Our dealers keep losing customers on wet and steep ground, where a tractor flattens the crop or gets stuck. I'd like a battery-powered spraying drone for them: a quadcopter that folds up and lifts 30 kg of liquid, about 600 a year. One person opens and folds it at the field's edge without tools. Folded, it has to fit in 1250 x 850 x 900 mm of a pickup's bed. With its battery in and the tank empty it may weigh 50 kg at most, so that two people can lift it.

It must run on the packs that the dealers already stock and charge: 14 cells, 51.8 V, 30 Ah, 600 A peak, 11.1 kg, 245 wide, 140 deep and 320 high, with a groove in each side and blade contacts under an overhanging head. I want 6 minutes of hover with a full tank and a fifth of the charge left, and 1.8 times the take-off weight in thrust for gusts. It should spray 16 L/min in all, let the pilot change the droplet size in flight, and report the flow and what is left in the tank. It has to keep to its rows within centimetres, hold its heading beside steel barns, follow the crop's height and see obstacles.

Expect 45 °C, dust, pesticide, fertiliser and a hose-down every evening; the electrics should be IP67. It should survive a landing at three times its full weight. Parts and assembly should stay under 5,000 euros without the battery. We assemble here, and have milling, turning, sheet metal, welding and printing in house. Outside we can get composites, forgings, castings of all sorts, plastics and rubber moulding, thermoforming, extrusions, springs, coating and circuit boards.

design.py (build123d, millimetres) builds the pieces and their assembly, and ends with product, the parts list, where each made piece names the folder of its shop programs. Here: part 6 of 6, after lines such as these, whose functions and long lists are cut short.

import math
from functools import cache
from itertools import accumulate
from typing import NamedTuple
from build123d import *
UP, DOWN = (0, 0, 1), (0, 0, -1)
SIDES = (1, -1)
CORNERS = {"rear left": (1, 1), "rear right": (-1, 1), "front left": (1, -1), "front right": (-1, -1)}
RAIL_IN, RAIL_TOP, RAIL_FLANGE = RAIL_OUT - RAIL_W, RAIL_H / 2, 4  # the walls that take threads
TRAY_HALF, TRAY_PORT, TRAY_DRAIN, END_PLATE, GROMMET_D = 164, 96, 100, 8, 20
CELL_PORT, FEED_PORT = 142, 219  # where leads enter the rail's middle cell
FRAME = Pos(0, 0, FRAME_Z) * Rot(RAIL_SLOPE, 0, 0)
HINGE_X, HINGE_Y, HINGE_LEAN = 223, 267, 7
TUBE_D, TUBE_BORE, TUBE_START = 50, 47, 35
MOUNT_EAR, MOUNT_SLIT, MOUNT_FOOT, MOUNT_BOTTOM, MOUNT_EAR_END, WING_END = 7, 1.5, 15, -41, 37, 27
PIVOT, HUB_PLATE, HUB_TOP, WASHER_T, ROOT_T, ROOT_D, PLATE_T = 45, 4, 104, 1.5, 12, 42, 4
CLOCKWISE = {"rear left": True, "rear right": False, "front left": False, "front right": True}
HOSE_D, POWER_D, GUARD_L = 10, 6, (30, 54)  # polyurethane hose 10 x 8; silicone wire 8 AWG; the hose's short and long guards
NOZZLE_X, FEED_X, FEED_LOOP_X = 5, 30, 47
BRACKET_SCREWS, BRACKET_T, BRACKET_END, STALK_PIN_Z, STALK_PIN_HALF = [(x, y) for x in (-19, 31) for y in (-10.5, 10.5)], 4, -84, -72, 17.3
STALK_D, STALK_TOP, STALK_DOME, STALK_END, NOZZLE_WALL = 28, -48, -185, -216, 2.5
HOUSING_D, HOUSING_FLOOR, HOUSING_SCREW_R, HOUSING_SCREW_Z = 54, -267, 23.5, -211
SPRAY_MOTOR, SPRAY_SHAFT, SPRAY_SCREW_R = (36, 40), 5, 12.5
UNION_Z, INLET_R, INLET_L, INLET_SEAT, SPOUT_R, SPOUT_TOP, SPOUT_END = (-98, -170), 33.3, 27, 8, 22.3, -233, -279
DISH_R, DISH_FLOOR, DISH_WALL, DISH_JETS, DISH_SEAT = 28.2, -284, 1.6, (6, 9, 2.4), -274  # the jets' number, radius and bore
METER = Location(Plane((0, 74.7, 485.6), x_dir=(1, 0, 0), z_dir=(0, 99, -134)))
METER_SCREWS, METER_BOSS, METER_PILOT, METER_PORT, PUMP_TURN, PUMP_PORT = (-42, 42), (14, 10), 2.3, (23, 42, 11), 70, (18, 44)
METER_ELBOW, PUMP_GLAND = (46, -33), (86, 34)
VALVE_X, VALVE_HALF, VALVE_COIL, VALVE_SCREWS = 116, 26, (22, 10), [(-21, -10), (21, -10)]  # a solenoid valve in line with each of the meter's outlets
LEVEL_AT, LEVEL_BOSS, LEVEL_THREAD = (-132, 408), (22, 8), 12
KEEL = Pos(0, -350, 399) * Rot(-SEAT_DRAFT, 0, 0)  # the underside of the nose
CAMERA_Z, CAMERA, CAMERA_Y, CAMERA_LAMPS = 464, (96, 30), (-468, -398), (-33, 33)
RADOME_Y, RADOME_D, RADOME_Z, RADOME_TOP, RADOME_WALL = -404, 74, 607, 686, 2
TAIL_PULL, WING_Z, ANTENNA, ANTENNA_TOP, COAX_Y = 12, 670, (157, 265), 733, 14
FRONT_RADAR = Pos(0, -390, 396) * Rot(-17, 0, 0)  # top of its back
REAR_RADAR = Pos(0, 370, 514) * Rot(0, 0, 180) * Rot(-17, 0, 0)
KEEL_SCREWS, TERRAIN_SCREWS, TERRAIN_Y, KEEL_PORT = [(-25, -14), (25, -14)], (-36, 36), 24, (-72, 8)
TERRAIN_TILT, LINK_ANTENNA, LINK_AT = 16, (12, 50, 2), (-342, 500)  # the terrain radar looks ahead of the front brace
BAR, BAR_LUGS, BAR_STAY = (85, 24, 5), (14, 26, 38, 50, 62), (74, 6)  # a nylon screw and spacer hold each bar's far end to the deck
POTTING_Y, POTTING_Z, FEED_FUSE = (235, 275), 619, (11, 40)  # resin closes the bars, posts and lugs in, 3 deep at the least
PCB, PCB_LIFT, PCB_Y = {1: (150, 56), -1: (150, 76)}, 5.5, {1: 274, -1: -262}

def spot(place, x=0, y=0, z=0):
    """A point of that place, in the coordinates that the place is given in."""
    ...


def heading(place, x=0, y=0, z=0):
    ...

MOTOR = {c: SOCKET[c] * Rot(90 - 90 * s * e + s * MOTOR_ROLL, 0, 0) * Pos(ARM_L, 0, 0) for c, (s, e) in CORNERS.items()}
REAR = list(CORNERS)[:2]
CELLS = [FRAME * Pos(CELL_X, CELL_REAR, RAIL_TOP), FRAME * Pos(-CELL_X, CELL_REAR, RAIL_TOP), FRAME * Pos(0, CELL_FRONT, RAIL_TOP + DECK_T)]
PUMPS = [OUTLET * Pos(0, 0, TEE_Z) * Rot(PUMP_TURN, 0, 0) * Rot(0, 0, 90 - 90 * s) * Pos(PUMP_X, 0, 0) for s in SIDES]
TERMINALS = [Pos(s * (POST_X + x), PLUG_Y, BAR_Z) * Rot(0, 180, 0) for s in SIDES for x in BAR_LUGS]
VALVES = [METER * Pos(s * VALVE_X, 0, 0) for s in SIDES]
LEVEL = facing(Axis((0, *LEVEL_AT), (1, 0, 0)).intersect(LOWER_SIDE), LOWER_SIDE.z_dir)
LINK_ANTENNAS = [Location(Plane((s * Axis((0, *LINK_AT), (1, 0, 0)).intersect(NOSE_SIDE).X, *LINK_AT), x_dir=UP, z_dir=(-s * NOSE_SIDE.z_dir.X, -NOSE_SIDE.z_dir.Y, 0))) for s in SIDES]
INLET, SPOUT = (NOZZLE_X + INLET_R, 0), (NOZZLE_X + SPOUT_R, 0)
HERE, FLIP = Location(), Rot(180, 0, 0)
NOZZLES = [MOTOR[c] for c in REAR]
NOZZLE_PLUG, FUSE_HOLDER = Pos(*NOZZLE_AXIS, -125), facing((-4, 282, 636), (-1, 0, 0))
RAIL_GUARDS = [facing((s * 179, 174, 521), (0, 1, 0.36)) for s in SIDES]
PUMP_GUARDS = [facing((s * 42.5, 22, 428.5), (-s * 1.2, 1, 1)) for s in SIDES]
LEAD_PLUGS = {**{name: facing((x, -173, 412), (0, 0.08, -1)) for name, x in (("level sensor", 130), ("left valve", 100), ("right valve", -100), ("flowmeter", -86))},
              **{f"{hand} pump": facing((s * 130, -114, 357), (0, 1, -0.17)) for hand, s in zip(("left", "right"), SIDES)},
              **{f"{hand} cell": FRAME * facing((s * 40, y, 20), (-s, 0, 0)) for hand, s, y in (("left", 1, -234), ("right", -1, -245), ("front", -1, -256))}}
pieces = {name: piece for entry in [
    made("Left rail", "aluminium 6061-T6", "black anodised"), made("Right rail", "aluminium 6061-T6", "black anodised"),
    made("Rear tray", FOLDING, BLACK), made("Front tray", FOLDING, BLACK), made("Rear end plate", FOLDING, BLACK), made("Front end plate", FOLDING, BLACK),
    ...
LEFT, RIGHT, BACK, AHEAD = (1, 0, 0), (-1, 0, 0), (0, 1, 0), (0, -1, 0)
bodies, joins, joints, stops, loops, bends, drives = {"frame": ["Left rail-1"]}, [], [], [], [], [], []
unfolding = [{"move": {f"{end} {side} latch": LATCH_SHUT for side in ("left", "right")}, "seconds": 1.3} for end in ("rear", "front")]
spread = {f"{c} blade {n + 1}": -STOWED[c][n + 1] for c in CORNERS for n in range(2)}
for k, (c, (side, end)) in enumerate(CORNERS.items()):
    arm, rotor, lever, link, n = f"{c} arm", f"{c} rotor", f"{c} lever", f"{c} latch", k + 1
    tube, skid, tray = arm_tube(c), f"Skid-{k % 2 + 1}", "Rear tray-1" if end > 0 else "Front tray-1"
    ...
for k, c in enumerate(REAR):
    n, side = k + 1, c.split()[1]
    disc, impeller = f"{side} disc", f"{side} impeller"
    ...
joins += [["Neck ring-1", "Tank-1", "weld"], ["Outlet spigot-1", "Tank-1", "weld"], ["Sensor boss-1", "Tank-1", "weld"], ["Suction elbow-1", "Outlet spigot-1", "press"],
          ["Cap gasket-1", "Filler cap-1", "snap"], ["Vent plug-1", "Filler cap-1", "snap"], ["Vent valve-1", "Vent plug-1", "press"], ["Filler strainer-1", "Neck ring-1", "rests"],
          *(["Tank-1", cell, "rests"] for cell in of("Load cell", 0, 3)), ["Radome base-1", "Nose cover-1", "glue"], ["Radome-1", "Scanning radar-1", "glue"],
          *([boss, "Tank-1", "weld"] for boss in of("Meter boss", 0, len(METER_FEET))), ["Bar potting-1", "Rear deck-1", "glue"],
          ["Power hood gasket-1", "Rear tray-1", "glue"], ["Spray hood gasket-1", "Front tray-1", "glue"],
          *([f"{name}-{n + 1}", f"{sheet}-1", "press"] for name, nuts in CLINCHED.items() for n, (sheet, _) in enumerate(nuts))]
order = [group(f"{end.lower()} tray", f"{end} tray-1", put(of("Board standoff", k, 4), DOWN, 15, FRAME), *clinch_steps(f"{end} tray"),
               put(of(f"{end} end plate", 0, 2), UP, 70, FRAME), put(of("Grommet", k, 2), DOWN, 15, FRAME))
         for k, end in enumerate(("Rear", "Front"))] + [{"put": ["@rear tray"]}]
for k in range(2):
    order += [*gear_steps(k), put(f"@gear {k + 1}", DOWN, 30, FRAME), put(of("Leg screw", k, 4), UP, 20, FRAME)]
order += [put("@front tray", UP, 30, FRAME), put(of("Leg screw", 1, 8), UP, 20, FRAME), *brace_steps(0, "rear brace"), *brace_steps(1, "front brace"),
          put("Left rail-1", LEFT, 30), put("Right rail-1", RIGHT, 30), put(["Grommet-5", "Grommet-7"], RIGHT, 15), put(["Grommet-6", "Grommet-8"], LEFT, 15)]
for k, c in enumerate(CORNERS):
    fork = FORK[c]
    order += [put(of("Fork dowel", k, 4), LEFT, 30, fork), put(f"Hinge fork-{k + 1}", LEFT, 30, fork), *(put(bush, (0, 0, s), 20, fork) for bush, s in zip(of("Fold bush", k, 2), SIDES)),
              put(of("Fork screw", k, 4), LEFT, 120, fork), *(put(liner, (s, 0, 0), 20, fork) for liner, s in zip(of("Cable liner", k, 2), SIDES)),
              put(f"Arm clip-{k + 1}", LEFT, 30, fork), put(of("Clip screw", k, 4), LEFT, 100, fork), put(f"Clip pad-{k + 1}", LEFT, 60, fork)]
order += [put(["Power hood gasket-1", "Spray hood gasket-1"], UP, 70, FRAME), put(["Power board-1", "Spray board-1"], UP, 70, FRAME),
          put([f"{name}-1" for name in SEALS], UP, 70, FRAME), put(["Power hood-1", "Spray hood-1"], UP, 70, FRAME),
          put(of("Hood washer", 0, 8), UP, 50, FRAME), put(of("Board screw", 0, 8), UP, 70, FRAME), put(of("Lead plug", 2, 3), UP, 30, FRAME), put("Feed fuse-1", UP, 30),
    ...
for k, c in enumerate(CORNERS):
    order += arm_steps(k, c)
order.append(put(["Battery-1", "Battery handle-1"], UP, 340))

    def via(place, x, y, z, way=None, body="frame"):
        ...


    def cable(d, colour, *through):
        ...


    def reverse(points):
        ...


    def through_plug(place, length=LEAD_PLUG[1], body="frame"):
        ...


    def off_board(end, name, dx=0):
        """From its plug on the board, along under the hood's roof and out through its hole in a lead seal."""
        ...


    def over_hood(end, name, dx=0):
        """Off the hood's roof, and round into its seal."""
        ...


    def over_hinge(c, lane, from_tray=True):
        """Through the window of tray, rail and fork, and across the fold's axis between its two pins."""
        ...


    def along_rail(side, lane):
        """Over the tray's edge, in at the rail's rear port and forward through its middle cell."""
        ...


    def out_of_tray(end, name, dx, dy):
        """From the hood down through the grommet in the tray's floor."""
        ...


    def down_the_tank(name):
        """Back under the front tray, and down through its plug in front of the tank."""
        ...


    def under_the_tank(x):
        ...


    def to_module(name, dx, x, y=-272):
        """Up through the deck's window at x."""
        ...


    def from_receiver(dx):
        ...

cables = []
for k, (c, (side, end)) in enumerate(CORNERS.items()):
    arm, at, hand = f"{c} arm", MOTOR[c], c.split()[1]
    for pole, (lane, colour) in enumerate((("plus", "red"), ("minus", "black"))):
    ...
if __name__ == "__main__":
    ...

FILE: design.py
    for k, c in enumerate(REAR):
        side, arm, at, hand = SIDES[k], f"{c} arm", MOTOR[c], c.split()[1]
        (x, y, z), (port, tip), (elbow, line), floor = METER_PORT, PUMP_PORT, METER_ELBOW, -RAIL_TOP
        cables += [
            cable(4, "black", *off_board(1, f"{hand} nozzle"), *over_hinge(c, "nozzle"), via(at, NOZZLE_X - 200, 0, -16, LEFT, arm), via(at, NOZZLE_X - 22, 0, -8, LEFT, arm),
                  via(at, NOZZLE_X, 0, -TUBE_D / 2, DOWN, arm), via(at, NOZZLE_X, 0, MOUNT_BOTTOM - BRACKET_T, DOWN, arm), via(at, NOZZLE_X - 5, 0, STALK_PIN_Z, DOWN, arm),
                  *through_plug(at * NOZZLE_PLUG * FLIP, body=arm), via(at, NOZZLE_X, 0, HOUSING_FLOOR + SPRAY_MOTOR[1], DOWN, arm)),
            cable(HOSE_D, "white", via(PUMPS[k], port, 0, tip - 2, UP), via(PUMP_GUARDS[k], 0, 0, 0, UP), via(METER, side * x, y - 2, z, AHEAD)),
            cable(HOSE_D, "white", via(METER, side * (elbow - 6), line, z, (side, 0, 0)), via(VALVES[k], -side * 12, line, z, (side, 0, 0))),
            # The hose rises to the rail and enters the arm with the wires, through the tray, not round the rail's outside
            cable(HOSE_D, "white", *(via(VALVES[k], side * reach, line, z, (side, 0, 0)) for reach in (12, VALVE_HALF)), *through_plug(RAIL_GUARDS[k], GUARD_L[1]),
                  via(FRAME, side * 128, 246, -66, (-side, 0.5, 0)), via(FRAME, side * TRAY_PORT, PCB_Y[1], floor, (side * 0.1, 0.2, 1)), via(FRAME, side * 128, 277, -2, (side, 0, 0)),
                  *over_hinge(c, "hose"), via(at, -200, 0, 6, LEFT, arm), via(at, -74, 0, -10, LEFT, arm), via(at, FEED_LOOP_X - 31, 0, 7, LEFT, arm), via(at, FEED_LOOP_X + 1, 0, -TUBE_D / 2, DOWN, arm),
                  via(at, FEED_LOOP_X, 0, -54, DOWN, arm), via(at, FEED_X, 0, UNION_Z[0] - 2, DOWN, arm)),
            cable(HOSE_D, "white", via(at, FEED_X, 0, UNION_Z[1] + 2, DOWN, arm), via(at, INLET[0], 0, STALK_DOME - 20, DOWN, arm), via(at, INLET[0], 0, STALK_END - INLET_SEAT, DOWN, arm)),
            cable(4.5, "black", *out_of_tray(-1, f"{hand} pump", 0, -1), via(HERE, side * 104, -216, 453, BACK), via(HERE, side * 116, -173, 420, (0, 0.08, -1)), via(HERE, side * 120, -169, 390, (side * 0.15, 0.1, -1)),
                  *through_plug(LEAD_PLUGS[f"{hand} pump"]), via(PUMPS[k], PUMP_GLAND[0], 0, -PUMP_GLAND[1], UP)),
            cable(3, "black", *out_of_tray(-1, f"{hand} valve", -side * 4, 3), *down_the_tank(f"{hand} valve"), *under_the_tank(side * 104), via(VALVES[k], 0, VALVE_COIL[1], 13, AHEAD)),
            cable(3, "black", via(CELLS[k], -side * 7, 16, 7, BACK), via(FRAME, side * 165, CELL_PORT - 4, 37, (-side * 0.6, 0.7, -0.3)), via(FRAME, side * 155, CELL_PORT, 16, DOWN), via(FRAME, side * RAIL_IN, CELL_PORT, -1, (side, 0, -0.2)),
                  via(FRAME, side * (RAIL_IN + 13), CELL_PORT - 20, -9, AHEAD), via(FRAME, side * (RAIL_IN + 13), 14 - HINGE_Y, -7, AHEAD),
                  via(FRAME, side * (RAIL_IN - 6), -HINGE_Y, -6, (-side, 0, 0)), *through_plug(LEAD_PLUGS[f"{hand} cell"]), *over_hood(-1, f"{hand} cell")),
            cable(6, "black", *off_board(1, f"{hand} trunk"), via(FRAME, side * 114, 266, 22, (side * 0.6, -0.3, 0.75)), *along_rail(side, "trunk"),
                  via(FRAME, side * (RAIL_IN - END_PLATE), -HINGE_Y, 0, (-side, 0.1, 0)), *reverse(off_board(-1, f"{hand} trunk"))),
            cable(2.5, "black", via(HERE, side * ANTENNA[0], ANTENNA[1] + COAX_Y, WING_Z + 9, DOWN), via(HERE, side * ANTENNA[0], ANTENNA[1] + COAX_Y, WING_Z - 3, DOWN),
                  via(HERE, side * 140, 270, 657, (-side, -0.5, 0)), via(HERE, side * 128, 238, 652, (0, -1, -0.5)), *along_rail(side, "antenna"), via(FRAME, side * (RAIL_IN - 6), -HINGE_Y, 5, (-side, 0, 0)), via(FRAME, side * 120, -276, 12, (-side, 0, 0)),
                  *(via(FRAME, x, -268, 18, RIGHT) for x in (70, -54) if side > 0), *to_module("RTK module", side * 14, side * 14 - 86)),
            cable(2, "black", from_receiver(side * 12 + 12), via(FRAME, 86 + side * 40, -388, 45, (side, 0, 0)), via(HERE, side * 150, -372, 506, (side, 0.3, -0.2)), via(LINK_ANTENNAS[k], 0, 0, LINK_ANTENNA[2]))]

    def to_nose(name, dx, dy, *way):
        """Out through the front tray's floor and forward in the nose."""
        return cable(3, "black", *out_of_tray(-1, name, dx, dy), via(HERE, -84 + dx, -290, 436, AHEAD), *way)

    feeds = [[via(TERMINALS[len(BAR_LUGS) * pole], 0, y, 2, BACK) for y in (20, 24)] for pole in range(2)]
    cables += [
        cable(3, "red", *feeds[0], *through_plug(FUSE_HOLDER, FEED_FUSE[1]), *over_hood(1, "plus supply", 2.5)),
        cable(3, "black", *feeds[1], via(HERE, -48, 284, 622, (-1, 0, -0.3)), *over_hood(1, "minus supply", -2.5)),
        cable(3.5, "black", *out_of_tray(1, "rear radar", -2, 5), via(HERE, 60, 320, 500, (-0.3, 0.8, -0.5)), via(REAR_RADAR, -41.5, 0, -30, AHEAD)),
        cable(3, "black", via(CELLS[2], -12, 0, 5, RIGHT), via(FRAME, -72, -248, 40, RIGHT), via(FRAME, -82, -254, RAIL_TOP, DOWN), *through_plug(LEAD_PLUGS["front cell"]), *over_hood(-1, "front cell")),
        cable(3.5, "black", *out_of_tray(-1, "level sensor", 3, 4), *down_the_tank("level sensor"), via(HERE, 158, -158, 366, (1, 0.4, 0)), via(LEVEL, 0, 0, LEVEL_BOSS[1] + 10, DOWN)),
        cable(3.5, "black", *out_of_tray(-1, "flowmeter", -2, 5), *down_the_tank("flowmeter"), *under_the_tank(-96), via(HERE, -70, 52, 460, (0.6, 0.55, 0.4)), via(METER, -33, 16, 12, LEFT)),
        cable(4, "black", *off_board(-1, "flight controller"), *to_module("Flight controller", 14, 100, -277)),
        cable(3, "black", *off_board(-1, "receiver"), *to_module("Receiver", 20, 106, -282)),
        cable(3, "black", *off_board(-1, "RTK module"), *to_module("RTK module", -22, -106, -282)),
        cable(4, "black", from_receiver(-16), via(HERE, 72, -396, 492, (0.2, -0.5, -0.8)), via(HERE, CAMERA[0] / 2, -412, CAMERA_Z, RIGHT)),
        to_nose("camera", -3.5, -3, via(HERE, -74, -370, 462, AHEAD), via(HERE, -CAMERA[0] / 2, -412, CAMERA_Z, LEFT)),
        to_nose("scanning radar", -0.5, -5, via(HERE, -70, -384, 470, (0, -0.5, 0.8)), via(HERE, -10, RADOME_Y, 545, (0.3, 0, 1)), via(HERE, 0, RADOME_Y, 575, UP), via(HERE, 0, RADOME_Y, RADOME_Z + 2, UP)),
        to_nose("front radar", 3, -4, via(KEEL, *KEEL_PORT, 0, DOWN), via(KEEL, KEEL_PORT[0] + 14, -8, -14, (0.7, -0.7, 0)), via(FRONT_RADAR, -41.5, 0, -12, AHEAD)),
        to_nose("terrain radar", 4.5, -1, via(KEEL, KEEL_PORT[0], KEEL_PORT[1] + 3, 0, DOWN), via(KEEL, -50, 30, -16, LEFT), via(KEEL, -28, 38, -9, LEFT))]

    spin = {f"{c} rotor": -1440 if CLOCKWISE[c] else 1440 for c in CORNERS} | {f"{side} {part}": 2880 * way for side in ("left", "right") for part, way in (("disc", -1), ("impeller", 1))}
    product = {
        "name": "T-M30 agricultural spraying drone", "yearly": 600, "pieces": pieces, "bodies": bodies, "joins": joins, "joints": joints, "stops": stops, "loops": loops,
        "bends": bends, "drives": drives, "balances": True, "cables": cables, "order": order,
        "tools": [{"on": "Tank-1", "at": [0, -40, 600], "payload_kg": 30}],
        "carries": [{"on": ["Tank-1"], "newtons": 295}],
        "show": [*unfolding, {"move": spread, "seconds": 1}, {"light": True, "seconds": 0.3}, {"move": spin, "seconds": 2.5, "steady": True}],
        "spec": {"grams": 39700, "volts": 51.8, "watts": 8300, "ip": 67,
                 "loads": [{"on": "Propeller hub-1", "newtons": 353, "way": list(heading(MOTOR["rear left"], z=1)), "at": list(spot(MOTOR["rear left"], z=HUB_TOP))}],
                 "flows": [*({"of": "water", "in": [0, -40, 600], "out": list(spot(pump, PUMP_PORT[0], 0, PUMP_PORT[1] - 2)), "bore": 6} for pump in PUMPS),
                           *({"of": "water", "in": list(spot(at, *INLET, STALK_END - 3)), "out": list(spot(at, NOZZLE_X + DISH_JETS[1], 0, DISH_FLOOR + 1)), "bore": 2} for at in NOZZLES)]},
    }
